**Background**

We are a small maker of garden machines and sell through dealers' catalogues to private owners. Dealers ask for a robotic lawn mower that works with the charging station and boundary wire we already sell. Owners will leave it outdoors all season and carry it indoors themselves.

**Goals**

- Cut a strip at least 250 mm wide.
- Let the owner set the cutting height without tools, from 30 mm or lower to 60 mm or higher, in steps of no more than 10 mm.
- Run for 3.5 hours on one charge, at an average draw of 55 W.
- Travel at 25 m/min or more on level grass, and climb a slope of 40 per cent.
- Notice a collision from the front or either side, and notice being lifted. The blade must stand still within 2 s of a stop, in line with EN 50636-2-107.

**Constraints**

- Volume: 2,000 a year for five years.
- Works cost: no more than €650, tools included.
- The station's bay is 650 mm square. Its two sprung contacts are 180 mm apart and 280 mm above the ground. They reach the mower from the front, passing over its nose, and supply 29.4 V at up to 3 A.
- Mass: no more than 17 kg. One hand must be able to lift it; the handhold is rated for 150 N upward.
- Protection: IP44, in rain, wet grass and sun.
- Assembly is by hand at benches with ordinary drivers and a small press. There is no automated line, and every tool must pay for itself within the five years.

## Design

**What slope, charge and station ask**

I design for 15.8 kg, a weight of 155 N. A 40 per cent slope is 22 degrees and pulls back with 155 × 0.37 = 57 N. With 15 N for rolling in grass, two wheels of 130 mm radius each need 72 / 2 × 0.13 = 4.7 N m.

The station's 29.4 V is the full charge of seven lithium-ion cells in series, 25.9 V nominal. The run needs 55 W, and 3 W to hold the wheel brakes open: 58 W × 3.5 h = 203 Wh, or 7.8 Ah. To last at 80 per cent of its capacity the pack must start at 7.8 / 0.8 = 9.8 Ah. Seven groups of three 3.5 Ah cells give 10.5 Ah.

**Where the cutter goes**

Two driven rear wheels steer by their difference in speed, and two casters carry the nose. One central caster would be cheaper. It would have to stand ahead of the cutter, and with the centre of mass at an estimated 99 mm ahead of the axle and 138 mm high, the mower would tip sideways at about 42 degrees instead of 57. I keep two.

A cutter ahead of the drive wheels could cut a wider strip. But 130 mm of wheel, even a 320 mm guard, 150 mm for a swinging caster and 175 mm of tail and handle make 775 mm, and the bay is 650. So the cutter sits between the tyres, whose inner faces are 372 mm apart. A 320 mm guard leaves 26 mm on each side and houses a 290 mm blade.

The pack lies flat in the nose. Its 21 cells, in three layers of seven, take 130 × 65 × 56 mm of a case of 148 × 93 × 65 mm. Above the blade motor it would reach 237 mm with the cutter raised. The stop switch hangs down to 214 mm there, so button and hood would have to rise by 23 mm, into the path of the contacts at 280 mm. Over the rear axle it would bring the backward tipping angle from about 36 degrees to 29.

**Driving the wheels**

Each drive is a bought 42 mm brushless motor with a 150:1 planetary reducer. At 5,400 rpm the wheel turns at 36 rpm: 36 × 0.817 m = 29 m/min. Torque is 0.06 × 150 × 0.73 = 6.6 N m, rated at 6.5, and 15 N m peak, against 4.7 needed.

Shorted windings don't hold at standstill, so each motor has a spring-applied brake on its back. At the full 17 kg the slope asks it for 167 × 0.37 / 2 × 0.13 / 150 = 0.027 N m. It holds 0.06, which is 9 N m at the wheel and within the reducer's peak. It takes 6 W to release and 1.5 W to hold open. Motor and reducer are 126 mm long and the brake 20, so both drives fit on one line with 8 mm between them. The brake is only 26 mm across, and the motor's lead leaves beside it.

A turned aluminium flange carries the reducer, a needle bearing and a ball bearing. The wheel's 52 N acts 33 mm outside the ball bearing, which therefore carries about 160 N, a small load for a 6902. The tyre is solid EPDM, so it can't puncture. Its 10 mm web is clamped in a 9 mm gap between a rim and a disc.

**Setting the height by hand**

A motorised lift would add a motor, a driver and a sensor. The cost aim rules it out.

The blade motor stands in a die-cast aluminium cup, which is also its heat sink. The cup's six-start thread runs in a moulded drum in the floor. With a lead of 45 mm, one turn covers 25 to 70 mm; a single thread of the same pitch would take six turns. The price is a helix of about 9 degrees, which may creep under vibration, so a sprung 6 mm pin locks it every 7.5 mm. A 100 N snag at the guard's rim puts 16 N m on the cup and 16 / 0.0485 = 330 N on the pin, a shear stress of 12 MPa.

The guard is the handwheel. Its comb stands just over 7 mm outside the blade's tips. Pulling the lock pin must therefore open the motors' relay through a switch, and the relay must stay open until the owner restarts the mower, so that the blade can't start under a hand when the pin drops into its next hole. A label tells the owner to press stop and wait for the blade first: braked from 3,500 rpm, or 367 rad/s, it would turn the freed guard with 0.061² × 367 / 0.9 = 1.5 N m. The label is glued to the right side plate, beside the gap that leads to the pin, because glue doesn't hold on the tub's polypropylene.

The four-point blade is hardened stainless steel, driven directly. Shorted windings brake it with a time constant of 0.0016 × 0.9 / 0.061² = 0.4 s.

**Feeling a collision and a lift**

A switched front bumper would miss contact at the sides. Instead the whole shell floats on four rubber mounts of 2.5 N/mm each, 10 mm fore and aft and 6 mm across. Two magnets on its underside move off Hall switches inside the lid.

Each caster hangs on a sprung arm. The spring, 31 mm long when free, presses with about 90 N at 38 mm, or 3.4 N m. On level ground a caster that has swung forward asks for 21 N × 114 mm = 2.4 N m, so the arm stays on its stop and the cutting height holds. A spring 2 mm shorter would give 2.5 N m, with almost nothing spare. When the nose leaves the ground, the swivel pin slides down 10 mm and its magnet leaves a sensor.

The aluminium grip is the electrode of a touch sensor, so a hand on it stops blade and wheels.

**Moulded body, cut and turned details**

Over 10,000 mowers, each €10,000 of tooling adds €1. That speaks for moulds for the shell, tub, lid and wheels. A thermoformed shell has cheaper tools, but its mount sockets, magnet seats and screw bosses would have to be bonded on by hand.

The tub is PP-GF30 with 3.5 mm walls. About 0.25 m² of it weighs 1.0 kg; the same tray in 1.2 mm steel weighs 2.4 kg, and the 1.4 kg more would exceed the 1.2 kg left under the mass limit. Most moulded walls have 0.6 to 1 degree of draft, and 4 degrees where mould steel shuts on steel.

The blade, caster forks, grilles and side plates are laser-cut, which needs no dies. The lock pin, swivel pins, arm axles and charging posts are turned.

**Keeping water out and current safe**

Tub and lid meet on a 4 mm sponge cord in a 3 mm groove, held by twelve screws. O-rings seal the drives, drum, motor, arm axles and lock pin; a wiper seals the turning cup.

The charging posts stand on the rear mounts, 180 mm apart, and reach from 268 to 290 mm. Charge goes to the battery's side of the main switch, so the pack charges with the drives dead. The stop button opens the relay that feeds all three motors and holds the wheel brakes open.

The lid's leads to the board hang in loops that let it lift 120 mm with its plugs in. The blade motor's lead has a free loop for its one turn.

**Building and opening it**

The grip goes on the tub first, then the drives from the sides. Drum, cup and lock pin follow, then casters, boards and battery. The lid is fitted out on the bench and screwed down. Wheels come next, then the shell, which two posts and two dome nuts hold. The blade goes on last, and four screws release it for sharpening. A new battery means taking off the shell and twelve lid screws, which I accept for a sealed box.

**Check against the brief**

- Cutting width: met, 290 mm.
- Height: range and steps met, 25 to 70 mm by 7.5. Setting it without tools isn't shown: the lock knob has 13 mm of room behind the tyre, so a hand must try it.
- Run time: met, wheel brakes included. A new pack gives 272 Wh / 58 W = 4.7 h, and one aged to 80 per cent of its capacity 218 / 58 = 3.8 h.
- Speed: met, 29 m/min.
- Slope: torque met. The tyres need a grip coefficient of about 0.47, or up to 0.6 with the rolling drag, and about 0.8 to stand nose down on their brakes, with less weight on them. Wet grass seldom gives 0.8, so the tyres need deeper lugs, then a test there.
- Blade stop: to be tested. After 2 s the brake alone leaves under 1 per cent of the speed, and friction must do the rest.
- Collision: missed at the drive wheels, which stand 3 mm proud of the shell's sides; the shell must reach past them. The rest, and lift, to be tested.
- Bay: met, 587 mm long and 570 mm wide with both casters turned outward.
- Station contacts: met in spacing and height, with posts 180 mm apart that reach from 268 to 290 mm. They stand 393 mm behind the nose, and I must ask whether the contacts reach that far.
- Boundary wire: not shown. I need its signal, to try the coil board on it.
- Mass: not shown; 15.8 kg against 17 is a design figure until the parts are weighed.
- Handhold: not fully shown. The brief's 150 N is less than the mower's own weight of 155 N and has no allowance for a jerk, so I rate it for twice the weight at the full 17 kg. That is 334 N, which bends the grip to 11 MPa and the fins that carry it to 3.1 MPa; the tub's wall behind them is still to be worked out.
- IP44: to be tested.
- Sun: the ASA shell stands it; the pack's heat under black plastic must be measured.
- Assembly: met, given hook and pin spanners and forks bought welded to their pins.
- Works cost: not costed, nor is any tool's payback shown; quotes must settle both. Hand height setting, bought gearmotors and laser-cut sheet serve it; the wheel brakes, the pack's reserve for ageing and a lock-pin switch raise it.

Weak spots still open:

- About 100 mm beside the blade stays uncut along a wall; the owner must trim it.
- A full-speed collision carries 1.9 J and the mounts take 0.5 J, so the shell can reach its stop; the lid's fence must be sized for the rest.
- A head-on touch needs an estimated 35 N before it registers; softer mounts would lower it.
- A root under the drive wheels on a slope can lift the nose and stop the mower; how it restarts must be settled.
- Nose down on a slope, with casters swung forward, the arms can give and the cut drops; they need a stronger spring.

The gravest is a need still missed: pulling the lock pin doesn't open the motors' relay, so the blade can start under a hand on the guard. The switch has to follow the pin however its knob is turned, and open within 4 mm of pull, before the pin leaves its hole at 4.5. Its mounting beside the pin's washer and the path of its lead have to be worked out.

The model that follows doesn't have this switch yet. It must be in before the mower is released, and it, the wheel brakes, the pack, the arm springs and the handhold must be tested.

design.py (build123d, millimetres) builds the pieces and their assembly, and ends with product, the parts list, where each made piece names the folder of its shop programs. Its other words: bodies: what moves as one, the first standing still; joins: how the copies of a body hold; joints: a tree, each at 0 in the pose drawn; stops: copies that meet at the end of a range; couples: gears, screws, belts and cables; followers: pushed along until they touch; rolls: how it runs on the floor; springs: their two ends; cables: drawn only; order: each copy with the way it comes from, and how far; show: about six seconds of the product at work; along: threaded on before the wire is fixed; limbs: a latch, tab or flap that bends as part of its piece; yearly: how many are made in a year; spec: the ratings, loads, sizes and flows of such a product; drives: what moves each axis; tools: tool points with their payload. Part 1 of 4:

FILE: design.py
"""Robotic lawn mower: two driven wheels, two sprung casters, a star blade set by hand, a floating shell.

x runs forward from the rear axle, y to the left, z up from the ground.
"""
import math
from bisect import bisect
from functools import cache
from itertools import accumulate

from build123d import *


SIDES = (-1, 1)  # right, left
DRAFT, RIB_DRAFT, SHUT_OFF = 1, 0.6, 4  # degrees; the last where steel shuts on steel
WALL_ROOT, RIB_ROOT = 1.5, 1  # radii in the inside corners of mouldings
ROOF_ROOT, ROOF_FROM = 2, 150  # the radius under the edge of the shell's roof, and the height at which it starts
UP = (Align.CENTER, Align.CENTER, Align.MIN)

# Thread-forming screws: diameter, pilot hole, clearance hole, boss
BIG_SCREW, BIG_PILOT, BIG_CLEAR, BIG_BOSS = 4.2, 3.3, 4.6, 9.6
MID_SCREW, MID_PILOT, MID_CLEAR, MID_BOSS = 3.5, 2.8, 3.9, 8
SMALL_SCREW, SMALL_PILOT, SMALL_CLEAR, SMALL_BOSS = 2.9, 2.3, 3.2, 6.6

# Shell. A row is an arch across the mower: foot (x, z), crown (x, z), middle y, half width, fullness.
SHELL_WALL, SHELL_SIDE, SHELL_BLEND = 3, 239, 12
FLOAT_ALONG, FLOAT_ACROSS = 10, 6  # of the shell on its mounts
HOOD = [((-135, 100), (-135, 246), 0, 215, 5.5), ((-65, 100), (-65, 263), 0, 215, 4.8), ((19, 100), (19, 274), 0, 215, 3.7),
        ((110, 100), (110, 276), 0, 212, 2.9), ((185, 100), (195, 275), 0, 208, 2.45), ((214, 97), (266, 269), 0, 200, 2.4),
        ((232, 92), (327, 253), 0, 188, 2.45), ((243, 85), (373, 225), 0, 178, 2.6), ((250, 77), (399, 180), 0, 170, 2.8),
        ((254, 67), (401, 120), 0, 166, 2.9), ((255, 55), (385, 55), 0, 160, 3)]
REAR_FENDER = [((-140, 80), (-140, 226), 205, 135, 2.2), ((-85, 80), (-85, 254), 205, 135, 2.2), ((-30, 80), (-30, 273), 205, 135, 2.2),
               ((15, 80), (30, 281), 205, 135, 2.2), ((42, 77), (90, 273), 207, 130, 2.2), ((60, 72), (140, 245), 210, 125, 2.2),
               ((71, 65), (174, 199), 214, 120, 2.2), ((77, 58), (189, 145), 216, 115, 2.2), ((80, 50), (195, 85), 216, 112, 2.2),
               ((81, 42), (197, 30), 216, 112, 2.2)]
FRONT_FENDER = [((150, 45), (150, 138), 185, 110, 2.4), ((182, 47), (182, 166), 185, 110, 2.4), ((215, 51), (218, 187), 185, 110, 2.4),
                ((246, 55), (260, 197), 185, 108, 2.4), ((271, 58), (303, 199), 187, 103, 2.4), ((288, 58), (343, 192), 191, 93, 2.4),
                ((298, 55), (373, 172), 195, 80, 2.4), ((304, 50), (386, 136), 198, 72, 2.4), ((307, 44), (390, 92), 198, 70, 2.4),
                ((308, 38), (392, 48), 198, 70, 2.4)]
SPINE = [((141, 265), (141, 283.5), 0, 13, 2.6), ((155, 265), (155, 283.5), 0, 13, 2.6), ((185, 265), (186, 283.5), 0, 13, 2.6),
         ((229, 263), (230, 282), 0, 13, 2.6),
         ((271, 258), (274, 278), 0, 13, 2.6), ((311, 248), (317, 267), 0, 14, 2.4), ((347, 231), (358, 250), 0, 15, 2.1),
         ((374, 207), (391, 223), 0, 16, 1.9), ((388, 177), (410, 183), 0, 17, 1.8), ((391, 140), (412, 139), 0, 17, 1.8),
         ((386, 104), (404, 104), 0, 14, 1.8), ((382, 80), (396, 80), 0, 12, 1.8)]
SPINE_BLEND, PLINTH_BLEND = 4, 3
SPINE_GROOVE, GROOVE_SPAN = (1.6, 0.8), (88, 231)  # width, depth; lowest and highest z
TAIL_RIDGE = [((-112, 246), (-112, 255), 0, 6, 2), ((-55, 259), (-55, 268), 0, 7, 2), ((5, 267), (5, 276), 0, 8, 2), ((60, 270), (60, 279), 0, 8, 2)]
SHELL_TAIL = [(-116, 0), (-113, 80), (-104, 150), (-91, 180), (-55, 203), (-10, 217), (50, 230), (125, SHELL_SIDE)]  # plan (x, y)
SIDE_LEVEL = 150  # the height at which the drafted side has its nominal width
REAR_ARCH = [(-92, 241), (-60, 255), (-20, 265), (30, 267), (70, 257), (105, 234), (131, 204), (146, 172), (150, 148), (154, 98)]  # both arches end 3 degrees off upright, for the mould
SKIRT = [REAR_ARCH[-1], (165, 82), (195, 77), (227, 90), (250, 117), (270, 145)]
FRONT_ARCH = [SKIRT[-1], (283, 163), (300, 174), (322, 180), (342, 176), (356, 165), (365, 147), (370, 110)]
SIDE_SEAM, SEAM = [(148, 159), (180, 151), (186, 160)], (0.8, 0.2)  # (x, z); width, depth
NOSE_RIM, FENDER_RIM, NOSE_HALF = 68, 117, 126
BUTTON_X, BUTTON_D, BUTTON_TOP, BUTTON_TRAVEL, BUTTON_STEM = 100, 42, 283, 7, 9
BEZEL_D, BEZEL_TOP, COLLAR_TOP, COLLAR_ARC = 86, 278.5, 284, 90
WELL_FLOOR, WELL_D, WELL_DRAIN, WELL_DRAIN_R = 260, 48.6, 4, 15  # under the stop button
BUTTON_SKIRT = BUTTON_TOP - WELL_FLOOR - BUTTON_TRAVEL
FOOT_Z, FOOT_D, FOOT_H, FOOT_T = 244, 28, 6, 2.4  # the button's foot finds the stop switch wherever the shell floats
BUMP_SPOTS, BUMP_MAGNET_Z, SMALL_MAGNET, MAGNET_SEAT, BUMP_SEAT = [(200, s * 45) for s in SIDES], 234, (5, 3), 5.1, 5.05
BADGE_AT, BADGE_SLOPE, BADGE_T = (333, 0, 268.5), 19, 0.8
BADGE = [(-32, 0), (-22, -24), (24, -36), (30, 0), (24, 36), (-22, 24)]
POST_X, POST_D, POST_TOP, POST_SEAT, POST_RING = 19, 18, 290, 268, 36
DOME_X, DOME_D, DOME_TOP, DOME_SEAT, DOME_WELL = 193, 36, 271, 255, 42
POST_H, POST_EDGE, POST_THREAD = POST_TOP - POST_SEAT, 0.6, 10
POST_SPIGOT, HOOK_HOLE, HOOK_DEPTH, HOOK_Z = 9, 3, 4, 3  # the spigot reaches through the shell; the hole takes a hook spanner
DOME_H, DOME_STEM, DOME_CONE, DOME_RIM = DOME_TOP - DOME_SEAT, 16, 2, 7
SPANNER_HOLE, SPANNER_R, DRAIN_D, DRAIN_R = 2.5, 14, 3, 17  # for a pin spanner in the dome, and for rain in its well
MOUNT_Y, MOUNT_D, MOUNT_H, MOUNT_PLATE, MOUNT_AF, MOUNT_STUD, TERMINAL_T = 90, 20, 25, 2.5, 22, 11, 0.8
GRILLES = [(201, 26, 88, 1.5), (172, 21, 80, 1.1), (143, 19, 74, 0.9), (114, 18, 68, 0.8), (87, 18, 62, 0.7)]  # level, height, outer y, depth
GRILLE_FROM, GRILLE_T, GRILLE_HOLE, GRILLE_PITCH, BOND = 19, 0.8, 2.6, 3.8, 0.1
PLATE_T, PLATE_TOP = 1, (152, 151)

# Bumper: plan (x, y) of its middle and its ends, and half its outline from the front (y, z)
BUMPER_NOSE = [(411, 0), (409.5, 13), (406.5, 27), (405, 42), (403, 66), (398, 100), (390, 132), (378, 152)]
BUMPER_END = [(378, 140), (394, 164), (401, 196), (397, 222), (383, 238), (364, 243), (345, 245)]
BUMPER_FACE = [(63, 75), (73, 86), (112, 87), (126, 133), (252, 133), (252, 121), (224, 101), (156, 101), (140, 78), (120, 61)]
BUMPER_BACK, BUMPER_WALL, BUMPER_GAP, BUMPER_EDGE, BUMPER_PAD = 367, 3, 0.6, 2.5, 6.5
BUMPER_SCREWS = {(382.5, 92, 76): 13.6, (388, 198, 124): 10.6}  # seat (x, y, z): depth of its hole
FENDER_CORNER = 375  # behind this x the bumper's ends lie along the shell's flat sides
CASTER_RELIEF, BUMPER_RETURN = (160, 114), 6  # beyond this y and under this z its flange is cut back for a caster that has swung forward

# Drive wheel, from the middle plane of its tyre outward
AXLE_Z, WHEEL_Y, TYRE_R, TYRE_W, TYRE_BORE, TYRE_POCKETS, POCKET_R = 130, 212, 130, 52, 109, 22, 123.5
WEB_T, WEB_R, WEB_GAP = 10, 86, 9
DISC_R, DISC_T, DISC_RIBS, DISC_SCREWS, DISC_SCREW_R, DISC_SEAT, HUB_CAP_D = 107, 3, 16, 8, 95, 19.5, 48
RIB_FROM, RIB_TO, RIB_W, RIB_H = 29, 87, 8.5, 4
HEX_AF, HEX_FROM, HEX_TO, HUB_TOP, RIM_T = 12, -12, 10, 14, 3.5
CAP_HOOK, CAP_BARB, CAP_LEG, CAP_LEGS, CAP_T, CAP_GRIP = HUB_CAP_D / 2 - 2.1, 0.5, 1.4, (9, 15), 2.5, 6
PRY_NOTCHES, PRY_W, PRY_DEPTH, PRY_H = 3, 6, 2, 1.5

# Wheel drive, from the face of its reducer outward
DRIVE_Y, DRIVE_D, REDUCER_L, MOTOR_L, DRIVE_RATIO, SHAFT_D = 150, 42, 62, 64, 150, 15
BRAKE_D, BRAKE_L = 26, 20  # on the motor's back; the motor's lead leaves beside it
FLANGE_D, FLANGE_AT, FLANGE_T, FLANGE_NOSE, FLANGE_L, FLANGE_SCREW_R, TIE_R = 72, 8, 6, 46, 39, 30, 18.5
NEEDLE_D, NEEDLE_L, NEEDLE_AT, BALL_D, BALL_W, BALL_AT = 21, 16, 4, 28, 7, 25  # HK1516 and 6902
NEEDLE_SEAT, BALL_SEAT, REDUCER_PILOT = NEEDLE_D - 0.05, BALL_D - 0.02, 19
DOWEL, DOWEL_R, DOWEL_DEPTH = (4, 12), 17, 6.5  # the pilot centres the reducer; one dowel clocks it and takes its torque
SHAFT_STEP, SHAFT_PLAY = BALL_AT - 3, 0.03  # beyond the needles the shaft slides into the ball bearing
RING_BORE, RING_ROOM, RING_LEAD, RING_LEAD_ANGLE = FLANGE_NOSE + 3.3, 2.8, 1.5, 20  # the O-ring's seat in the tub, to ISO 3601-2
RING_SHOULDER = RING_BORE - 0.7  # of the flange: it pushes the ring past the lead-in

# Chassis tub and lid
TUB_PLAN = [(-122, 112), (-84, 150), (275, 150), (330, 95)]
TUB_CORNER, TUB_WALL, FLOOR_Z, RIM_Z, RIM_W, RIM_H = 32, 3.5, 100, 176, 7, 6
FLOOR_TOP = FLOOR_Z + TUB_WALL
KEEL_X, KEEL, KEEL_Z, KEEL_CORNER, KEEL_ROUND, KEEL_RIBS, KEEL_RIB_PITCH = -72, (52, 200), 72, 22, 20, 6, 30
HAND_X, HAND_HALF = -101, 67  # the rear wall steps back here, to leave 50 for a hand behind the grip
GROOVE_FROM, GROOVE_TO, GROOVE_DEPTH, GROOVE_ROOT, SEAL_W, SEAL_H = -0.4, 4.8, 3, 0.8, 5, 4
EARS = [(x, s * y, s * way) for x, y, way in [(-133.5, 86, 180), (-60, 161.5, 90), (55, 161.5, 90), (165, 161.5, 90), (310, 131, 45), (341.5, 45, 0)] for s in SIDES]
LID_SCREWS, EAR_R = [ear[:2] for ear in EARS], 7.5
LID_WALL, LID_TOP, LID_SLOPE, LID_BROW, LID_BOSS, LID_CLEAR = 3, 232, 24, (222, 22), 8, 5.2
LID_FOOT, CEILING = RIM_Z + LID_WALL, LID_TOP - LID_WALL
REAR_MOUNT_Z, FRONT_MOUNT_Z = POST_SEAT - SHELL_WALL - TERMINAL_T - MOUNT_H, DOME_SEAT - SHELL_WALL - MOUNT_H
MOUNT_NOTCH, FLOAT_RING_TOP = 34, 266
PACK, PACK_X, PACK_Z = (93, 148, 65), 250, FLOOR_TOP  # flat in the nose: it puts a third of the weight on the casters
SPARE_BAY = (126, 110)
TOWER_TOP, TOWER_D = 156, 11
CLAMP_SCREWS = [(PACK_X + dx, s * 90) for dx in (-16, 16) for s in SIDES]
PAD, PAD_T, CLAMP_W, CLAMP_T = (40, 120), 3, 48, 2.5
CLAMP_RISE = PACK_Z + PACK[2] + PAD_T * 0.7 - TOWER_TOP  # the foam pad is squeezed by 30%
BOARD_X, BOARD, BOARD_T = 7, (86, 250), 1.6
BOARD_TOP = TOWER_TOP + BOARD_T
BOARD_HOLES = [(x, y) for x in (-36, 36) for y in (-95, 0, 95)]
COIL_BOARD_AT, COIL_BOARD, COIL_HOLES = (312, 0, 113), (24, 150), [(0, -45), (0, 45)]
BOARD_PLUGS = {"battery": (-34, 18), "switch": (-34, 40), "charge": (-32, 112), "display": (-35, -22), "radio": (-35, -42), "rain": (-35, -60),
               "stop": (-35, -76), "grip": (-35, -112), "right motor": (34, -69), "blade motor": (34, -24), "left motor": (34, 24), "coils": (35, -112),
               "right bump": (12, -94), "left bump": (12, 94), "right lift": (12, -114), "left lift": (35, 112)}
COIL_PLUG = (-7, -24)
GLANDS, GLAND_HOLE, GLAND_THREAD, GLAND_H = [(-22, s * 55) for s in SIDES], 12.3, 8, 22
WALL_GLANDS = {"right lift": (302.5, -122.5, 140, -45), "left lift": (302.5, 122.5, 140, 45), "grip": (TUB_PLAN[0][0], -86, 135, 180)}  # x, y at the rim; z; facing
RADIO_X, RADIO_SCREWS, HALL_SCREWS, HALL_SUNK = -60, 36, 12, 1.5
STOP_COLLAR, STOP_BODY, PLUNGER_TOP, PLUNGER_TRAVEL = 2.5, 18, 10, 5.5  # the stop switch, from the top of the lid
CORD, CORD_GROOVE = 1.5, 1.15  # small O-rings on a face are squeezed by 23%
SLOPE_FITTINGS = {"switch": (-68, 0, 20), "rain": (66, -12, 12), "vent": (68, 12, 12), "display": (0, 2, 20)}  # across, up, hole
FLAP_W, FLAP_FROM, FLAP_TO, FLAP_H, FLAP_WALL, FLAP_HINGE, FLAP_OPEN, LUG_T, LUG_GAP = 96, -27, 28, 11, 2, (-24, 7), 153.7, 4, 0.6
FINGER, FINGER_T, FINGER_SLIT, BARB_AT, BARB, CATCH_D, CATCH_SET = (0, 23.5), 1.5, 1.6, (21.5, 1.7), 0.4, 5, 1.8  # a finger in each side of the flap snaps behind a peg of the lid
TAB_AT, TAB = 15, (30, 2, 8)
FLAP_PIN, SCREEN, SCREEN_STUB, SCREEN_RING = 3, (86, 44, 6), 10, 24
GRIP_AT, GRIP_D, GRIP_HALF, FIN_T = (-162, 135), 22, 70, 4.4
FIN_Y, GRIP_END, GRIP_CONE, END_THREAD = GRIP_HALF + FIN_T / 2 - 0.37, 12, 2, 14

# Cutter, from the underside of the blade up
BLADE_X, BLADE_Z, BLADE_D, BLADE_T, CUT_LOW, CUT_HIGH = 120, 62.5, 290, 1.5, 25, 70
BLADE_TIP, BLADE_ROOT, BLADE_KNEE, BLADE_BEVEL, BLADE_PILOT, BLADE_SCREW_R = 22, 36, (80, -26), 22, 18, 18
HUB_D, HUB_FLANGE, HUB_BOSS, HUB_H, HUB_FLOOR, HUB_HOLE, SPINDLE_D, SHAFT_FLAT, SET_SCREW_Z = 50, 7, 24, 19, 2, 5.5, 10, 4, 13
GUARD_R, GUARD_T, GUARD_TOP, GUARD_SKIRT, GUARD_TEETH, TOOTH_TIP, GUARD_HOLE, GUARD_SCREW_R = 160, 3, 89, 77, 72, 54, 64, 38.5
TOOTH = (7.2, 4.4)
GUARD_RIB, GUARD_RIBS, GUARD_RINGS, TICK = (2.4, 14), 12, (47, 104), (6, 1.2, 0.6)
CUP_R, CUP_INSIDE, CUP_FLOOR, CUP_COLLAR, THREAD_H, THREAD_ROOT, THREAD_CREST, THREAD_FROM = 45, 42.6, 4, 3.2, 3.5, 4.4, 2, 147
CUP_DRAFT, CUP_STOCK, CUP_PILOT, PILOT_H, MOTOR_PILOT, GUARD_THREAD = 0.9, 0.5, GUARD_HOLE - 0.2, 2.8, 25, 8
STARTS, LEAD, THREAD_PLAY, WIPER_D, WIPER_H, GUIDE_BORE, GUIDE_T, GUIDE_SPLIT = 6, CUT_HIGH - CUT_LOW, 0.2, 100, 6, 2 * CUP_R + 0.3, 3, 3
THREAD_FLANK = (THREAD_ROOT - THREAD_CREST) / 2 / THREAD_H
RIDGE_FROM = THREAD_FROM + THREAD_ROOT / 2 + THREAD_FLANK  # the middle of a ridge where it starts, toward +x
DRUM_BORE, DRUM_R, DRUM_FLANGE, DRUM_FLANGE_R, DRUM_SCREW_R, DRUM_TOP, LUG_Z, LUG_ARC = 49, 52.7, 118, 70, 64, 167, 157, 36
DRUM_FOOT, DRUM_WAIST = GUARD_TOP + CUT_HIGH - BLADE_Z, LUG_Z - 2
CUP_NECK = DRUM_TOP + BLADE_Z - CUT_LOW
LOCK_D, LOCK_HOLE, LOCK_TIP, LOCK_END, LOCK_TRAVEL, LOCK_SEAT = 6, 6.5, 44, 163, 5, 146.15  # the pin that locks the height, from the blade's axis to the right
LOCK_Z = RIDGE_FROM + LEAD / 4  # on a ridge
LOCK_GROOVE, LOCK_GROOVE_AT, KNOB_THREAD, CROSS_PIN = (4.1, 1.6), 12, 6, (2, 12)
LABEL_AT, LABEL = (178, 134), (36, 20, 0.5)  # (x, z) on the right side plate, beside the gap that leads to the lock pin; width, height, thickness
LOCK_SPRING = dict(wire=0.8, outer=8.5, active_coils=7, free_length=26, fitted_length=18)
BLADE_MOTOR_D, BLADE_MOTOR_L, BLADE_MOTOR_SCREW_R, MOTOR_RING = 63, 72, 24, 56
MOTOR_Z, HUB_Z = GUARD_TOP + CUP_FLOOR, BLADE_Z + BLADE_T
SPINDLE_END = HUB_Z + HUB_FLOOR + 0.5 - MOTOR_Z

# Caster carrier, from its pivot; caster, from its swivel axis on the ground
PIVOT_X, PIVOT_Z, PIVOT_D, CASTER_Y, CARRIER_L, CARRIER_W, CARRIER_SWING = 250, 130, 12, 210, 85, 26, 5
CARRIER_HUB, CARRIER_LOW, CARRIER_HIGH, SWIVEL_TOP, SWIVEL_BOSS = 17, -26, 1, 6, 27
TAIL_L, TAIL_LOW, TAIL_HIGH, SPRING_X, SHELF_Z, SHELF_LIP = 46, -2, 12, -38, 104, 120
CARRIER_POCKETS = [[(15.5, 7.5), (27.5, 1), (18.5, -23.5), (15.5, -23.5), (4, -17.5), (11.5, -13), (16, -7), (17.5, 0)],
                   [(30, -1.5), (43, -23.5), (21.5, -23.5)], [(33.5, -1.5), (54.5, -1.5), (46, -22)],
                   [(57, -1.5), (68, -1.5), (68, -23.5), (48.5, -23.5)],
                   [(-30, TAIL_LOW + 3), (-17, TAIL_LOW + 3), (-15, TAIL_HIGH - 3), (-30, TAIL_HIGH - 3)],
                   [(2.5 - TAIL_L, TAIL_LOW + 3), (-33, TAIL_LOW + 3), (-33, TAIL_HIGH - 3), (2.5 - TAIL_L, TAIL_HIGH - 3)]]
BUSH_D, BUSH_L, BUSH_FLANGE, END_PLAY = 14, 12, 1, 0.25
STUB_D, STUB_COLLAR, COLLAR_T, STUB_SEAT, STUB_TAIL = PIVOT_D - 0.03, 18, 6, 44.4, 48.5  # the arm's axle, from its collar inward
JOURNAL_L, WEB_X = CARRIER_W + 2 * (BUSH_FLANGE + END_PLAY), 16
OUTRIGGER_Y, STUB_END, SWIVEL_X = CASTER_Y - JOURNAL_L / 2 - COLLAR_T, COLLAR_T + JOURNAL_L, PIVOT_X + CARRIER_L
STUB_CLIP, PIN_CLIP = (10, 20, 1.2), (8, 16, 1)  # DIN 6799: groove, outside, thickness
ARM_SPRING = dict(wire=2, outer=16, active_coils=4, free_length=31, fitted_length=PIVOT_Z + TAIL_LOW - SHELF_Z - 0.1)
BUTTON_SPRING = dict(wire=0.9, outer=14, active_coils=4, free_length=27, fitted_length=BUTTON_TOP - 2.5 - WELL_FLOOR)
CASTER_R, CASTER_W, CASTER_TRAIL, CORE_R, CORE_RIM, CORE_SCREW_R = 46, 40, 29, 40.5, 37, 30
SPACER_D, SPACER_BORE, SPACER_L, SPACER_EDGE, CORE_BACK, CORE_HUB, CORE_BORE = 12, 8.2, 14, 0.3, CASTER_W / 2 - 2.5, CASTER_W / 2 + 2, 19.5
DUST_SKIRT, DUST_BRIM, DUST_KNOB, DUST_H, DUST_TAB, DUST_TAB_W, DUST_T = 14.5, 36, 13, 29, 40, 9, 2.5
LIFT_SENSOR, SENSOR_Z, LEAD_Z, LEAD_HOLE = (8, 8), 146, 151.5, 3.2  # in the cap's knob
FORK_T, FORK_W, FORK_TOP, FORK_LEG, FORK_BEND, FORK_EYE, PIN_SPIGOT = 4, 32, 100, 28, 12, 17, 10
B608, B6900, B6902 = (8, 22, 7, 12.5), (10, 22, 6, 13.8), (SHAFT_D, BALL_D, BALL_W, 19.2)  # bore, outside, width, inner ring
BEARING_SEAT, MOULDED_SEAT, SEAT_LEAD = B608[1] - 0.08, B608[1] - 0.7, 0.4  # bored after moulding, to a press fit in polyamide
SWIVEL_SPACER_D, SWIVEL_SPACER_BORE, SWIVEL_SPACER_L = 14, 10.2, 16
FORK_KNEE, CORE_SEAT = FORK_TOP - FORK_T - FORK_BEND, 17  # where the bend ends; where the heads of the core's screws bear
PIN_SHOULDER, SWIVEL_STACK = PIVOT_Z + CARRIER_LOW - FORK_TOP, 2 * B6900[2] + SWIVEL_SPACER_L  # two bearings and a spacer
CASTER_DROP = 10  # off the ground the pin slides down through its bearings, and its magnet leaves the sensor
PIN_GROOVE = PIN_SHOULDER + SWIVEL_STACK + CASTER_DROP
PIN_TOP, PIN_D, PIN_COLLAR = PIN_GROOVE + 2.8, B6900[0] - 0.04, 14
SWIVEL_SEATS = ((CARRIER_LOW, CARRIER_LOW + B6900[2]), (SWIVEL_TOP, CARRIER_LOW + B6900[2] + SWIVEL_SPACER_L))  # mouth, shoulder

# Standard screws and washers
BUTTON_HEADS = {4: (7.6, 2.2, 2.5), 5: (9.5, 2.75, 3), 6: (10.5, 3.3, 4), 8: (14, 4.4, 5)}  # ISO 7380: head, height, key
CAP_HEADS = {3: (5.5, 3, 2.5), 5: (8.5, 5, 4)}  # ISO 4762
WASHER_T, WIDE_WASHER_T, SEALING_T = 1.6, 2, 0.5


def tan(degrees):
    return math.tan(math.radians(degrees))


def polar(r, degrees):
    return r * math.cos(math.radians(degrees)), r * math.sin(math.radians(degrees))


def circle_of(r, count, start=0):
    return [polar(r, start + 360 * k / count) for k in range(count)]


def turned(*profile):
    """The section of a round piece, from (radius, z) corners."""
    with BuildSketch(Plane.XZ) as section:
        Polygon(*profile, align=None)
    return section.sketch


def peg(d, root, tip, draft=DRAFT, mode=Mode.ADD):
    """A round boss or hole at each current location: d across at z = root, and drafted toward z = tip."""
    ends = (d / 2, d / 2 - abs(tip - root) * tan(draft))[:: 1 if tip > root else -1]
    with Locations((0, 0, min(root, tip))):
        if draft:
            Cone(*ends, abs(tip - root), align=UP, mode=mode)
        else:
            Cylinder(d / 2, abs(tip - root), align=UP, mode=mode)


def bore(d, mouth, end, draft=0):
    peg(d, mouth, end, draft, Mode.SUBTRACT)


def cored(d, mouth, end):
    """A moulded hole on a drafted pin, d across at half its depth."""
    bore(d + abs(end - mouth) * tan(RIB_DRAFT), mouth, end, RIB_DRAFT)


def hexagon(across_flats, z0, z1, mode=Mode.ADD, turn=0, draft=0):
    with BuildSketch(Plane.XY.offset(z0)) as flats:
        RegularPolygon(across_flats / 2, 6, major_radius=False, rotation=turn)
    extrude(flats.sketch, z1 - z0, mode=mode, taper=draft)


def gusset(long, high, thick):
    """A rib that stands on z = 0, and falls from its full height at x = 0 to nothing at x = long."""
    with BuildPart() as rib:
        with BuildSketch():
            Rectangle(long + 1, thick, align=(Align.MIN, Align.CENTER))
        extrude(amount=high + 1, taper=RIB_DRAFT)
        split(bisect_by=Plane((long, 0, 0), z_dir=(high, 0, long)), keep=Keep.BOTTOM)
    return rib.part


def inside_corners(part, *levels):
    """The edges at which two faces meet in a sharp inside corner; with levels, those that lie flat at these heights."""
    sides = {}
    for face in part.faces():
        for edge in face.edges():
            if not levels or any(all(abs((edge @ t).Z - z) < 0.01 for t in (0, 0.5, 1)) for z in levels):
                sides.setdefault(edge, []).append((face.normal_at(edge @ 0.5), edge % 0.5))
    return ShapeList(edge for edge, ((first, along), *other) in sides.items() if other and first.cross(other[0][0]).dot(along) < -0.5)


def across(side, x, y, z):
    """A place on the right or left whose z axis points outward."""
    return Pos(x, side * y, z) * Rot(-90 * side, 0, 0)


DOWN = Rot(180, 0, 0)


# ---------------------------------------------------------------- shell

def arch(foot, crown, y, half, n, wall=0):
    """A superellipse that stands across the mower on its foot and rises to its crown; with wall, the room inside it."""
    base, top = Vector(foot[0], y, foot[1]), Vector(crown[0], y, crown[1])
    high, up, fineness, steps = (top - base).length - wall, (top - base).normalized(), 400, 16
    fine = [(math.copysign(abs(c) ** (2 / n), c) * (half - wall), abs(s) ** (2 / n) * high)
            for c, s in (polar(1, 180 * k / fineness) for k in range(fineness + 1))]
    run = [0, *accumulate(math.dist(a, b) for a, b in zip(fine, fine[1:]))]
    points = []
    for k in range(steps + 1):
        along = run[-1] * k / steps
        i = min(bisect(run, along), fineness)
        u, v = (a + (b - a) * (along - run[i - 1]) / (run[i] - run[i - 1]) for a, b in zip(fine[i - 1], fine[i]))
        points.append(base + Vector(0, u, 0) + up * (v - wall * (k in (0, steps))))
    return Wire([Edge.make_spline(points, parameters=list(range(steps + 1))), Edge.make_line(points[-1], points[0])])


@cache
def lofted(rows, wall=0):
    return Solid.make_loft([arch(*row, wall) for row in rows])


def pod(rows, wall=0):
    return lofted(tuple(rows), wall)


def shifted(row, dx, dz):
    return *((x + dx, z + dz) for x, z in row[:2]), *row[2:]


def both_sides(shape):
    return [shape, shape.mirror(Plane.XZ)]


def shell_plan(inset):
    """The shell's outline from above, as a drafted prism: a curved tail and flat sides."""
    def outline(z):
        tail = Edge.make_spline([(x, y, z) for x, y in SHELL_TAIL], [(0, 1, 0), (1, 0, 0)])
        inward = inset + (z - SIDE_LEVEL) * tan(DRAFT)
        left = [tail @ (k / 14) + (tail % (k / 14)).cross(Vector(0, 0, 1)) * inward for k in range(15)]
        right = [Vector(p.X, -p.Y, z) for p in left]
        ahead = Wire.make_polygon([left[-1], (450, left[-1].Y, z), (450, right[-1].Y, z), right[-1]], close=False)
        return Wire([Edge.make_spline(right[:0:-1] + left, [(-1, 0, 0), (1, 0, 0)]), *ahead.edges()])
    return Solid.make_loft([outline(NOSE_RIM - 1 - inset), outline(300 + inset)], ruled=True)


@cache
def skin(wall=0):
    """Hood and four fenders, blended into one body; with wall, the room under them."""
    with BuildPart() as body:
        add(pod(HOOD, wall))
        for rows in (FRONT_FENDER, REAR_FENDER):
            add(both_sides(pod(rows, wall)))
        with Locations((150, 0, 57)):
            Box(540, 2 * SHELL_SIDE + 10, 250, align=UP, mode=Mode.INTERSECT)
        curved = body.faces().filter_by(GeomType.BSPLINE)
        creases = [e for e in body.edges() if sum(e in f.edges() for f in curved) == 2 and (e @ 0.5).Z > FENDER_RIM]
        fillet(creases, SHELL_BLEND + wall)
        add(shell_plan(wall), mode=Mode.INTERSECT)
    return body.part


@cache
def shell_below():
    """All that lies under the shell's rim: wheel arches, skirts and nose."""
    with BuildPart() as below:
        with BuildSketch(Plane.XZ):
            with BuildLine():
                for curve in (REAR_ARCH, SKIRT, FRONT_ARCH):
                    Spline(*curve)
                Polyline(FRONT_ARCH[-1], (FRONT_ARCH[-1][0], 20), (-200, 20), (-200, REAR_ARCH[0][1]), REAR_ARCH[0])
            make_face()
        extrude(amount=300, both=True)
        add(shell_plan(2 * SHELL_WALL + 1), mode=Mode.SUBTRACT)
        with BuildSketch(Plane.YZ.offset(PIVOT_X + 40)):
            left = [(NOSE_HALF, NOSE_RIM), (NOSE_HALF + 12, FENDER_RIM), (300, FENDER_RIM), (300, 20)]
            Polygon(*left, *[(-y, z) for y, z in left[::-1]], align=None)
        extrude(amount=200, dir=(1, 0, 0))
        with Locations((145, 0, 20)):
            Box(690, 600, NOSE_RIM - 20, align=UP)
        with Locations((70, 0, 20)):
            Box(480, 2 * SHELL_SIDE - 16, FENDER_RIM - 25, align=UP)
    return below.part


def badge_plane():
    return Plane(Pos(BADGE_AT) * Rot(0, BADGE_SLOPE, 0))


def plinth(wall):
    """The six-sided plinth of the badge, which flares into the hood."""
    with BuildPart() as block:
        for depth, flare, lean in ((wall, 0, 0), (30 + wall, 7, 9)):
            with BuildSketch(badge_plane().offset(-depth)) as outline:
                with Locations((lean, 0)):
                    Polygon(*BADGE, align=None)
                offset(amount=flare - wall + 0.5, kind=Kind.INTERSECTION)
                fillet(outline.vertices(), 4 - wall * 0.7)
        loft(ruled=True)
        if wall:
            fillet(block.faces().sort_by(Axis.Z)[-1].edges(), WALL_ROOT)
    return block.part


def bezel(wall):
    """The low disc round the stop button, and the collar from which the spine runs forward."""
    r, low = BEZEL_D / 2, BEZEL_TOP - 12
    with BuildPart() as ring:
        revolve(turned((0, low), (r + 5 - wall, low), (r - wall, BEZEL_TOP - wall), (0, BEZEL_TOP - wall)), Axis.Z)
        if wall:
            fillet(ring.edges().group_by(Axis.Z)[-1], WALL_ROOT)
        arc = COLLAR_ARC - 3 * wall
        collar = turned((r - 9 + wall, low), (r + 9 - wall, low), (r + 3 - wall, COLLAR_TOP - wall), (r - 5 + wall, COLLAR_TOP - wall))
        revolve(collar.rotate(Axis.Z, -arc / 2), Axis.Z, arc)
    return ring.part.moved(Pos(BUTTON_X, 0, 0))


@cache
def grille_seat(k):
    """Plane, length and rolling radius of a left grille patch: x runs outward along it, z out of the hood."""
    level, _, outer, depth = GRILLES[k]

    def hit(y, z):
        return max(pod(HOOD).faces().sort_by(SortBy.AREA)[-1].find_intersection_points(Axis((0, y, z), (1, 0, 0))), key=lambda h: h[0].X)
    (first, _), (middle, normal), (last, _) = (hit(y, level) for y in (GRILLE_FROM, (GRILLE_FROM + outer) / 2, outer))
    along = (last - first).normalized()
    out = (normal - along * normal.dot(along)).normalized() * math.copysign(1, normal.X)
    length, rise = round((last - first).length), (middle - first).dot(out)
    return Plane((first + last) / 2 + out * (rise - depth), along, out), length, round(length ** 2 / (8 * rise), -1)


def grille_outline(k, margin=0):
    """A patch in the flat: square at the spine, round at its outer end."""
    length, high = grille_seat(k)[1], GRILLES[k][1]
    with BuildSketch() as patch:
        Rectangle(length + 2 * margin, high + 2 * margin)
        fillet(patch.vertices().group_by(Axis.X)[-1], high / 2 - 1 + margin)
    return patch.sketch


def grille_holes(k):
    """Staggered holes that keep a web to the patch's edge."""
    length, high = grille_seat(k)[1], GRILLES[k][1]
    room, rise, spots = high / 2 - GRILLE_HOLE / 2 - 0.9, GRILLE_PITCH * math.sin(math.radians(60)), []
    for row in range(-3, 4):
        for step in range(20):
            u, v = 2.4 - length / 2 + (step + row % 2 / 2) * GRILLE_PITCH, row * rise
            if math.hypot(max(u - (length - high) / 2, 0), v) <= room:
                spots.append((u, v))
    return spots


def grille_places(k, lift=BOND):
    left = grille_seat(k)[0].offset(lift)
    right = Plane(*(Vector(v.X, -v.Y, v.Z) for v in (left.origin, left.x_dir, left.z_dir)))
    return [right.location, left.location]


def rolled_face(radius, half, rise):
    """The section between an arc that touches the origin from below and a line above it."""
    drop = radius - math.sqrt(radius ** 2 - half ** 2)
    with BuildSketch(Plane.XZ) as section:
        with BuildLine():
            ThreePointArc((-half, -drop), (0, 0), (half, -drop))
            Polyline((half, -drop), (half, rise), (-half, rise), (-half, -drop))
        make_face()
    return section.sketch


def grille_recess(k, place):
    """The bed of a patch; its walls open forward, the way the mould's nose slide leaves."""
    _, length, radius = grille_seat(k)
    with BuildPart() as recess:
        bed = place * Pos(0, 0, -length ** 2 / (16 * radius))
        loft([Pos(x, 0, 0) * bed * grille_outline(k, 1.5 + x * tan(3)) for x in (-9, 9)], ruled=True)
        extrude(place * rolled_face(radius, length, 20), 30, both=True, mode=Mode.INTERSECT)
    return recess.part


def bumper_seats():
    return [Pos(x, s * y, z) * Rot(0, 90, 0) for x, y, z in BUMPER_SCREWS for s in SIDES]


def spine_groove():
    wide, deep = SPINE_GROOVE
    with BuildPart() as groove:
        with Locations((400, 0, GROOVE_SPAN[0])):
            Box(50, wide, GROOVE_SPAN[1] - GROOVE_SPAN[0], align=UP)
        add(pod(SPINE).moved(Pos(-deep, 0, 0)), mode=Mode.SUBTRACT)
    return groove.part


def side_seam():
    """The fine line at which the two fenders meet on the flat side; (x, z) as on the mower."""
    with BuildPart() as seam:
        with BuildSketch():
            with BuildLine():
                Polyline(*SIDE_SEAM)
                offset(amount=SEAM[0] / 2, kind=Kind.INTERSECTION)
            make_face()
        extrude(amount=PLATE_T / 2 + SEAM[1], both=True)
    return seam.part.moved(Pos(0, 0, PLATE_T / 2))


def mount_socket(deep):
    """A hexagon fence under the shell that holds a mount's head against turning; a ring terminal is keyed in its slot."""
    with BuildPart() as fence:
        hexagon(MOUNT_AF + 6.4, 0, -deep, turn=30, draft=4)
        hexagon(MOUNT_AF + 0.2, 0, -deep, Mode.SUBTRACT, 30, -4)
        with BuildSketch():
            Rectangle(MOUNT_AF, 5.4, align=(Align.MAX, Align.CENTER))
        extrude(amount=-deep, taper=-4, mode=Mode.SUBTRACT)
    return fence.part


@cache
def shell_outside():
    """The shell as a solid, with all that shows on it."""
    with BuildPart() as body:
        add(skin())
        for feature, blend in ((pod(SPINE), SPINE_BLEND), (plinth(0), PLINTH_BLEND)):
            add(feature)
            fillet(body.edges(Select.NEW), blend)
        for feature in (pod(TAIL_RIDGE), bezel(0)):
            add(feature)
        add([spine_groove(), *[side_plate_place(s) * side_seam() for s in SIDES]], mode=Mode.SUBTRACT)
        add([grille_recess(k, place) for k in range(len(GRILLES)) for place in grille_places(k, 0)], mode=Mode.SUBTRACT)
        with Locations(*[(POST_X, s * MOUNT_Y) for s in SIDES]):
            bore(POST_RING + 14, POST_SEAT + 7, POST_SEAT, 45)
            bore(POST_SPIGOT + 0.4, POST_SEAT, POST_SEAT - 6)
        with Locations(*[(DOME_X, s * MOUNT_Y) for s in SIDES]):
            bore(DOME_WELL + 1, DOME_TOP + 4, DOME_SEAT, 2)
            fillet(inside_corners(body, DOME_SEAT), WALL_ROOT)
            bore(6.6, DOME_SEAT, DOME_SEAT - 6)
            with Locations((DRAIN_R, 0)):
                bore(DRAIN_D, DOME_SEAT, DOME_SEAT - 6)
        with Locations((BUTTON_X, 0)):
            bore(BUTTON_D + 1, BEZEL_TOP + 1, WELL_FLOOR, RIB_DRAFT)
            with PolarLocations(WELL_DRAIN_R, 3):
                bore(WELL_DRAIN, WELL_FLOOR, WELL_FLOOR - 6)
        with Locations(*bumper_seats()):
            peg(9, -4, 0, 0)
            bore(MID_CLEAR, 1, -8)
    return body.part


def roof_radius():
    """The radius in the corner where the roof meets the sides and the tail, lofted along each edge and sunk a little into the wall."""
    room, strips = skin(SHELL_WALL), []
    for edge in room.edges().filter_by(lambda e: e.length > 50 and (e @ 0.5).Z > ROOF_FROM):
        faces, steps, sections = [f for f in room.faces() if edge in f.edges()], int(edge.length / 8), []
        if sum(abs(f.normal_at(edge @ 0.5).Z) < 0.05 for f in faces) == 1:
            for corner in [p for p in (edge @ ((k + 0.1) / (steps + 0.2)) for k in range(steps + 1)) if p.Z > ROOF_FROM]:
                a, b = (f.normal_at(corner) for f in faces)
                out = (a + b).normalized()
                centre = corner - (a + b) * ROOF_ROOT / (1 + a.dot(b)) + out * 0.2
                arc = Edge.make_three_point_arc(*[centre + way * ROOF_ROOT for way in (a, out, b)])
                sections.append(Wire([arc, *Wire.make_polygon([arc @ 1, corner + out * SHELL_WALL / 2, arc @ 0], close=False).edges()]))
            strips.append(Solid.make_loft(sections))
    return strips


@cache
def shell_inside():
    """The room under the shell, less its wells, pads and bosses."""
    wall = SHELL_WALL
    with BuildPart() as room:
        add(skin(wall))
        add(roof_radius(), mode=Mode.SUBTRACT)
        spine, ridge = [*SPINE[:-1], shifted(SPINE[-1], 0.7, wall)], [shifted(TAIL_RIDGE[0], 5, 1.2), *TAIL_RIDGE[1:]]
        for feature in (pod(spine, wall), pod(ridge, wall), bezel(wall), plinth(wall)):
            add(feature)
        with Locations(*[(POST_X, s * MOUNT_Y) for s in SIDES]):
            bore(POST_RING + 18, POST_SEAT + 4, POST_SEAT - wall, 45)
            fillet(room.edges(Select.NEW), WALL_ROOT)
        with Locations(*[(DOME_X, s * MOUNT_Y) for s in SIDES]):
            bore(DOME_WELL + 1 + 2 * wall, DOME_TOP + 4, DOME_SEAT - wall, 2)
            fillet(room.edges(Select.NEW), WALL_ROOT)
        with Locations((BUTTON_X, 0)):
            bore(WELL_D + 0.4, BEZEL_TOP, WELL_FLOOR - wall, RIB_DRAFT)
            fillet(room.edges(Select.NEW).group_by(Axis.Z)[-1], WALL_ROOT)
            bore(BUTTON_STEM + 6, WELL_FLOOR - wall, FOOT_Z + FOOT_H, RIB_DRAFT)
        for x, seat, deep in ((POST_X, POST_SEAT, MOUNT_PLATE + TERMINAL_T), (DOME_X, DOME_SEAT, MOUNT_PLATE)):
            with Locations(*[(x, s * MOUNT_Y, seat - wall) for s in SIDES]):
                add(mount_socket(deep), mode=Mode.SUBTRACT)
        with Locations(*BUMP_SPOTS):
            bore(9.8, BEZEL_TOP, BUMP_MAGNET_Z, RIB_DRAFT)
            peg(BUMP_SEAT, BUMP_MAGNET_Z, BUMP_MAGNET_Z + SMALL_MAGNET[1], 0)
            peg(4.4, BUMP_MAGNET_Z, BUMP_MAGNET_Z + 34, RIB_DRAFT)
        with Locations(*bumper_seats()):
            bore(9, 0, -BUMPER_PAD)
    return room.part


def make_shell():
    with BuildPart() as shell:
        add(shell_outside())
        add(shell_inside(), mode=Mode.SUBTRACT)
        add(shell_below(), mode=Mode.SUBTRACT)
        with Locations((BUTTON_X, 0)):
            bore(BUTTON_STEM + 0.5, WELL_FLOOR + 1, FOOT_Z)
    return shell.part


def make_grille(k):
    """Perforated strip, rolled to the hood; its underside touches z = 0 in the middle."""
    radius = grille_seat(k)[2] + BOND
    with BuildPart() as patch:
        with Locations(Pos(0, 0, -radius) * Rot(90, 0, 0)):
            Cylinder(radius + GRILLE_T, 40)
            Cylinder(radius, 40, mode=Mode.SUBTRACT)
        extrude(grille_outline(k), 10, both=True, mode=Mode.INTERSECT)
        with Locations(*[Pos(0, v, -radius) * Rot(0, math.degrees(u / radius), 0) * Pos(0, 0, radius) for u, v in grille_holes(k)]):
            Cylinder(GRILLE_HOLE / 2, 3, mode=Mode.SUBTRACT)
    return patch.part


def side_plate_outline():
    """Follows the skirt in three arcs; (x, z) as on the mower."""
    heel, corner, low, belly, flank, toe = SKIRT
    with BuildSketch() as plate:
        with BuildLine():
            Line(PLATE_TOP, heel)
            ThreePointArc(heel, (heel[0] + 3, 89), corner)
            ThreePointArc(corner, low, belly)
            ThreePointArc(belly, flank, toe)
            Line(toe, PLATE_TOP)
        make_face()
    return plate.sketch


def make_side_plate():
    with BuildPart() as plate:
        extrude(side_plate_outline(), PLATE_T, dir=(0, 0, 1))
    return plate.part


def side_plate_place(side):
    return Pos(0, side * SHELL_SIDE, SIDE_LEVEL) * Rot(90 + side * DRAFT, 0, 0) * Pos(0, -SIDE_LEVEL, -PLATE_T * (side > 0))


def badge_outline():
    with BuildSketch() as plate:
        Polygon(*BADGE, align=None)
        offset(amount=-1.5, kind=Kind.INTERSECTION)
        fillet(plate.vertices(), 2)
    return plate.sketch


def make_badge():
    with BuildPart() as badge:
        extrude(badge_outline(), BADGE_T)
    return badge.part


def bumper_plan(wall):
    """The bumper from above, as a prism; with wall, what lies so far behind its face."""
    with BuildPart() as prism:
        with BuildSketch(Plane.XY.offset(40)):
            with BuildLine():
                nose = Spline(*[(x - wall, -y) for x, y in BUMPER_NOSE[:0:-1]], *[(x - wall, y) for x, y in BUMPER_NOSE])
                Polyline(nose @ 1, (330, (nose @ 1).Y), (330, (nose @ 0).Y), nose @ 0)
            make_face()
            for s in SIDES:
                with BuildLine():
                    end = Spline(*[(x - wall, s * (y - wall * (y > 220))) for x, y in BUMPER_END])
                    Polyline(end @ 1, (330, (end @ 1).Y), (330, (end @ 0).Y), end @ 0)
                make_face()
        extrude(amount=120, dir=(0, 0, 1))
    return prism.part


def caster_relief():
    (y, z), back = CASTER_RELIEF, BUMPER_BACK - 10
    with BuildPart() as relief:
        with BuildSketch(Plane.XY.offset(z)):
            for s in SIDES:
                Polygon(*[(back, s * y), (back + 50, s * (y + 12)), (back + 50, s * 260), (back, s * 260)][::s], align=None)
        extrude(amount=-20)
        add(bumper_plan(BUMPER_RETURN), mode=Mode.INTERSECT)
    return relief.part


def shell_room():
    """What the bumper leaves free for the shell's nose. Beside the fenders the gap opens rearward, so that the mould shuts there."""
    back, low, run = BUMPER_BACK - 17, FENDER_RIM - 1, FENDER_CORNER - BUMPER_BACK + 10
    with BuildPart() as room:
        add(skin().moved(Pos(BUMPER_GAP, 0, 0)) & Solid.make_box(100, 600, 100, Plane((back, -300, 50))))
        for s in SIDES:
            with Locations((back + 50, s * (CASTER_Y + 25), low - 35)):
                Box(110, 50, 70, mode=Mode.SUBTRACT)
            with BuildSketch(Plane(Pos(FENDER_CORNER, s * SHELL_SIDE, SIDE_LEVEL) * Rot(s * DRAFT, 0, 0))):
                Polygon(*[(x, s * y) for x, y in ((0, -3), (0, 0.05), (-run, 0.05 + run * tan(SHUT_OFF)), (-run, -3))][::s], align=None)
            extrude(amount=low + 0.5 - SIDE_LEVEL)
    return room.part

def bumper_body(wall, edge):
    """The bumper as a solid: its plan cut by its drafted front view, with rounded front edges; with wall, the room behind its face."""
    with BuildPart() as body:
        add(bumper_plan(wall))
        for x in (BUMPER_BACK - 10, BUMPER_BACK + 50):
            with BuildSketch(Plane.YZ.offset(x)) as face:
                Polygon(*BUMPER_FACE[::-1], *[(-y, z) for y, z in BUMPER_FACE], align=None)
                offset(amount=(BUMPER_BACK + 20 - x) * tan(DRAFT) - wall, kind=Kind.INTERSECTION)
                fillet(face.vertices(), 4 - wall * 0.8)
        loft(ruled=True, mode=Mode.INTERSECT)
        front = [f for f in body.faces() if f.geom_type == GeomType.EXTRUSION]
        fillet([e for e in body.edges() if sum(e in f.edges() for f in front) == 1 and (e @ 0.5).X > BUMPER_BACK - 9], edge)
    return body.part


@cache
def bumper_outside():
    return bumper_body(0, BUMPER_EDGE)


@cache
def bumper_behind():
    """The room behind the bumper's face and flanges, with four screw bosses."""
    with BuildPart() as room:
        add(bumper_body(BUMPER_WALL, RIB_ROOT))
        add(caster_relief())
        add(shell_room())
        with Locations((BUMPER_BACK - 30, 0, 100)):
            Box(60, 600, 200)
        with Locations(*bumper_seats()):
            bore(MID_BOSS + 0.4, 22, 0, RIB_DRAFT)
        for seat, depth in zip(bumper_seats(), [d for d in BUMPER_SCREWS.values() for _ in SIDES]):
            with Locations(seat):
                peg(MID_PILOT + 0.1, 0, depth, RIB_DRAFT)
    return room.part


def make_bumper():
    with BuildPart() as bumper:
        add(bumper_outside())
        add(bumper_behind(), mode=Mode.SUBTRACT)
    return bumper.part


def make_stop_button():
    """From its top down: cap, skirt, and a stem that takes the foot's screw."""
    r, skirt, stem = BUTTON_D / 2, BUTTON_SKIRT, BUTTON_TOP - FOOT_Z - FOOT_H
    lean = skirt * tan(RIB_DRAFT)
    with BuildPart() as button:
        revolve(turned((0, 0), (r - lean, 0), (r, -skirt), (r - 2, -skirt), (r - 2 - lean, -2.5), (0, -2.5)), Axis.Z)
        fillet(button.edges().group_by(Axis.Z)[-1], 2)
        peg(BUTTON_STEM + 0.2, -2.5, -stem, RIB_DRAFT)
        fillet(inside_corners(button), RIB_ROOT)
        cored(BIG_PILOT, -stem, -2.5 - 1)
    return button.part


def make_button_foot():
    """From its flat underside up."""
    r, boss, head, seat = FOOT_D / 2, BUTTON_STEM / 2 + 2.2, BIG_SCREW + 0.1, FOOT_H - FOOT_T
    with BuildPart() as foot:
        revolve(turned((head, 0), (r, 0), (r - 0.05, FOOT_T), (boss + 0.2, FOOT_T), (boss, FOOT_H), (BIG_CLEAR / 2, FOOT_H), (BIG_CLEAR / 2, seat), (head - 0.1, seat)), Axis.Z)
    return foot.part


def make_charging_post():
    with BuildPart() as post:
        Cylinder(POST_D / 2, POST_H, align=UP)
        chamfer(post.edges().filter_by(GeomType.CIRCLE), POST_EDGE)
        peg(POST_SPIGOT, 0, -SHELL_WALL, 0)  # clamps the ring terminal metal to metal
        bore(6, -SHELL_WALL, POST_THREAD)  # M6
        bore(5, -SHELL_WALL, POST_THREAD + 3)
        with Locations(Pos(0, 0, HOOK_Z) * Rot(0, -90, 0)):
            bore(HOOK_HOLE, POST_D / 2, POST_D / 2 - HOOK_DEPTH)
    return post.part


def make_dome_nut():
    with BuildPart() as dome:
        with BuildSketch(Plane.XZ):
            with BuildLine():
                Polyline((0, DOME_H), (0, 0), (DOME_STEM / 2, 0), (DOME_D / 2, DOME_CONE), (DOME_D / 2, DOME_RIM))
                TangentArc((0, DOME_H), (DOME_D / 2, DOME_RIM), tangent=(1, 0))
            make_face()
        revolve(axis=Axis.Z)
        bore(6, 0, POST_THREAD - 1)  # M6
        bore(5, 0, POST_THREAD + 2)
        with PolarLocations(SPANNER_R, 2):
            bore(SPANNER_HOLE, 0, DOME_H)
    return dome.part



def tub_outline(z, outset=0):
    """The tub's wall at its rim, seen from above."""
    with BuildSketch(Plane.XY.offset(z)) as outline:
        Polygon(*[(x, -y) for x, y in TUB_PLAN], *TUB_PLAN[::-1], align=None)
        fillet(outline.vertices(), TUB_CORNER)
        if outset:
            offset(amount=outset)
    return outline.sketch


def rim_outline(z):
    """The flange that tub and lid share, with an ear at each screw."""
    with BuildSketch(Plane.XY.offset(z)) as outline:
        add(tub_outline(0, RIM_W))
        with Locations(*LID_SCREWS):
            Circle(EAR_R)
    return outline.sketch


def keel(wall, bottom_radius):
    """The skid behind the axle; with wall, the room in it."""
    with BuildPart() as skid:
        with BuildSketch(Plane.XY.offset(FLOOR_TOP + 4)):
            with Locations((KEEL_X, 0)):
                RectangleRounded(KEEL[0] - 2 * wall, KEEL[1] - 2 * wall, KEEL_CORNER - wall)
        extrude(amount=KEEL_Z + wall - FLOOR_TOP - 4, taper=DRAFT)
        fillet(skid.edges().group_by(Axis.Z)[0], bottom_radius - wall)
    return skid.part


def hand_room(wall):
    with BuildPart() as room:
        with BuildSketch(Plane.XY.offset(RIM_Z - RIM_H + wall)):
            with Locations((HAND_X - 25, 0)):
                RectangleRounded(50 + 2 * wall, 2 * (HAND_HALF + wall), 6 + wall)
        extrude(amount=KEEL_Z - RIM_Z - wall, taper=-DRAFT)
    return room.part


@cache
def tub_body(wall):
    """The tub with its keel, as a solid; with wall, the room in it."""
    with BuildPart() as body:
        extrude(tub_outline(RIM_Z, -wall), RIM_Z - FLOOR_Z - wall, dir=(0, 0, -1), taper=DRAFT)
        fillet(body.edges().group_by(Axis.Z)[0], 6 - wall)
        add(keel(wall, KEEL_ROUND))
        if not wall:
            fillet(inside_corners(body, FLOOR_Z), WALL_ROOT)
        add(hand_room(wall), mode=Mode.SUBTRACT)
    return body.part


def keel_ribs():
    with BuildPart() as ribs:
        with BuildSketch(Plane.XY.offset(FLOOR_Z)):
            with Locations((KEEL_X, 0)):
                with GridLocations(0, KEEL_RIB_PITCH, 1, KEEL_RIBS):
                    Rectangle(KEEL[0] + 4, 3)
        extrude(amount=KEEL_Z - FLOOR_Z, taper=RIB_DRAFT)
        add(keel(0.5, KEEL_ROUND / 2), mode=Mode.INTERSECT)
    return ribs.part


def wall_place(x, y, z, facing):
    """A place on the outside of the tub's drafted wall, whose z axis points outward."""
    return Pos(x, y, RIM_Z) * Rot(0, 0, facing) * Rot(0, 90 + DRAFT, 0) * Pos(RIM_Z - z, 0, 0)


def tower_spots():
    return [(BOARD_X + x, y) for x, y in BOARD_HOLES] + CLAMP_SCREWS


def drum_screws():
    return circle_of(DRUM_SCREW_R, 6, 30)


@cache
def outrigger():
    """On the left wall: the drive's seat, the webbed tube of the arm's axle, and the channel that holds the carrier's spring and stops its tail."""
    root, tip, t = TUB_PLAN[1][1] - 9, CASTER_Y + CARRIER_W / 2 - 2, 5
    back, front = PIVOT_X - TAIL_L - 5, PIVOT_X - 24
    with BuildPart() as arm:
        with Locations(across(1, 0, 0, AXLE_Z)):
            peg(FLANGE_NOSE + 9, root, DRIVE_Y + FLANGE_AT)
            with PolarLocations(FLANGE_SCREW_R, 4, 45):
                peg(12, root, DRIVE_Y + FLANGE_AT)
        with Locations(across(1, PIVOT_X, 0, PIVOT_Z)):
            peg(PIVOT_D + 7.6, root, OUTRIGGER_Y, RIB_DRAFT)
        with BuildSketch(Plane(across(1, PIVOT_X, root, PIVOT_Z))) as webs:
            with GridLocations(2 * WEB_X, 0, 2, 1):
                Rectangle(3.4, 44)
            Rectangle(2 * WEB_X, 3.4)
            fillet(webs.vertices().filter_by(lambda v: abs(v.Y) < 2), RIB_ROOT)
        extrude(amount=OUTRIGGER_Y - root - 2, taper=RIB_DRAFT)
        low, high = SHELF_Z + (CASTER_Y - ARM_SPRING["outer"] / 2 - root) * tan(RIB_DRAFT), PIVOT_Z + TAIL_HIGH - (CASTER_Y - root) * tan(RIB_DRAFT)
        with BuildSketch(Plane.XZ.offset(-root)) as channel:
            Polygon((front, SHELF_LIP), (front - t, SHELF_LIP), (front - t, low), (back, low), (back, high), (front, high), (front, high + t),
                    (back - t, high + t), (back - t, low - t), (front, low - t), align=None)
            fillet(channel.vertices().filter_by(lambda v: low - 1 < v.Y < high + 1 and back - 1 < v.X < front - 1 and v.Y != SHELF_LIP), WALL_ROOT)
        extrude(amount=tip - root, dir=(0, 1, 0), taper=RIB_DRAFT)
    return arm.part


def lock_boss():
    """On the right wall: the lock pin's guide, and under it the index at which the guard's ticks are read."""
    root = TUB_PLAN[1][1] - 4
    with BuildPart() as boss:
        with Locations(across(-1, BLADE_X, 0, LOCK_Z)):
            peg(LOCK_D + 6.6, root, LOCK_END)
        with BuildSketch(Plane(across(-1, BLADE_X, root, FLOOR_Z + 8))):
            Rectangle(2.6, LOCK_Z - FLOOR_Z - 8, align=(Align.CENTER, Align.MIN))
        extrude(amount=6, taper=4)
    return boss.part


def lock_washer_at():
    return LOCK_SEAT - LOCK_SPRING["fitted_length"]


def handle_fin():
    """One of the two fins that carry the grip; it is drafted toward the rear."""
    root, (x, z) = TUB_PLAN[0][0], GRIP_AT
    with BuildPart() as fin:
        with BuildSketch(Plane.XZ):
            with Locations(GRIP_AT):
                Circle(GRIP_D / 2 + 2)
            with Locations((root + 2.2, z + 6)):
                Rectangle(1, 54)
            make_hull()
        extrude(amount=FIN_T, both=True)
        with BuildSketch(Plane.XY.offset(FLOOR_Z)):
            half = [(x + run, FIN_T / 2 - 0.4 + run * tan(RIB_DRAFT)) for run in (-20, 45)]
            Polygon(*half, *[(u, -v) for u, v in half[::-1]], align=None)
        extrude(amount=80, dir=(0, 0, 1), mode=Mode.INTERSECT)
    return fin.part
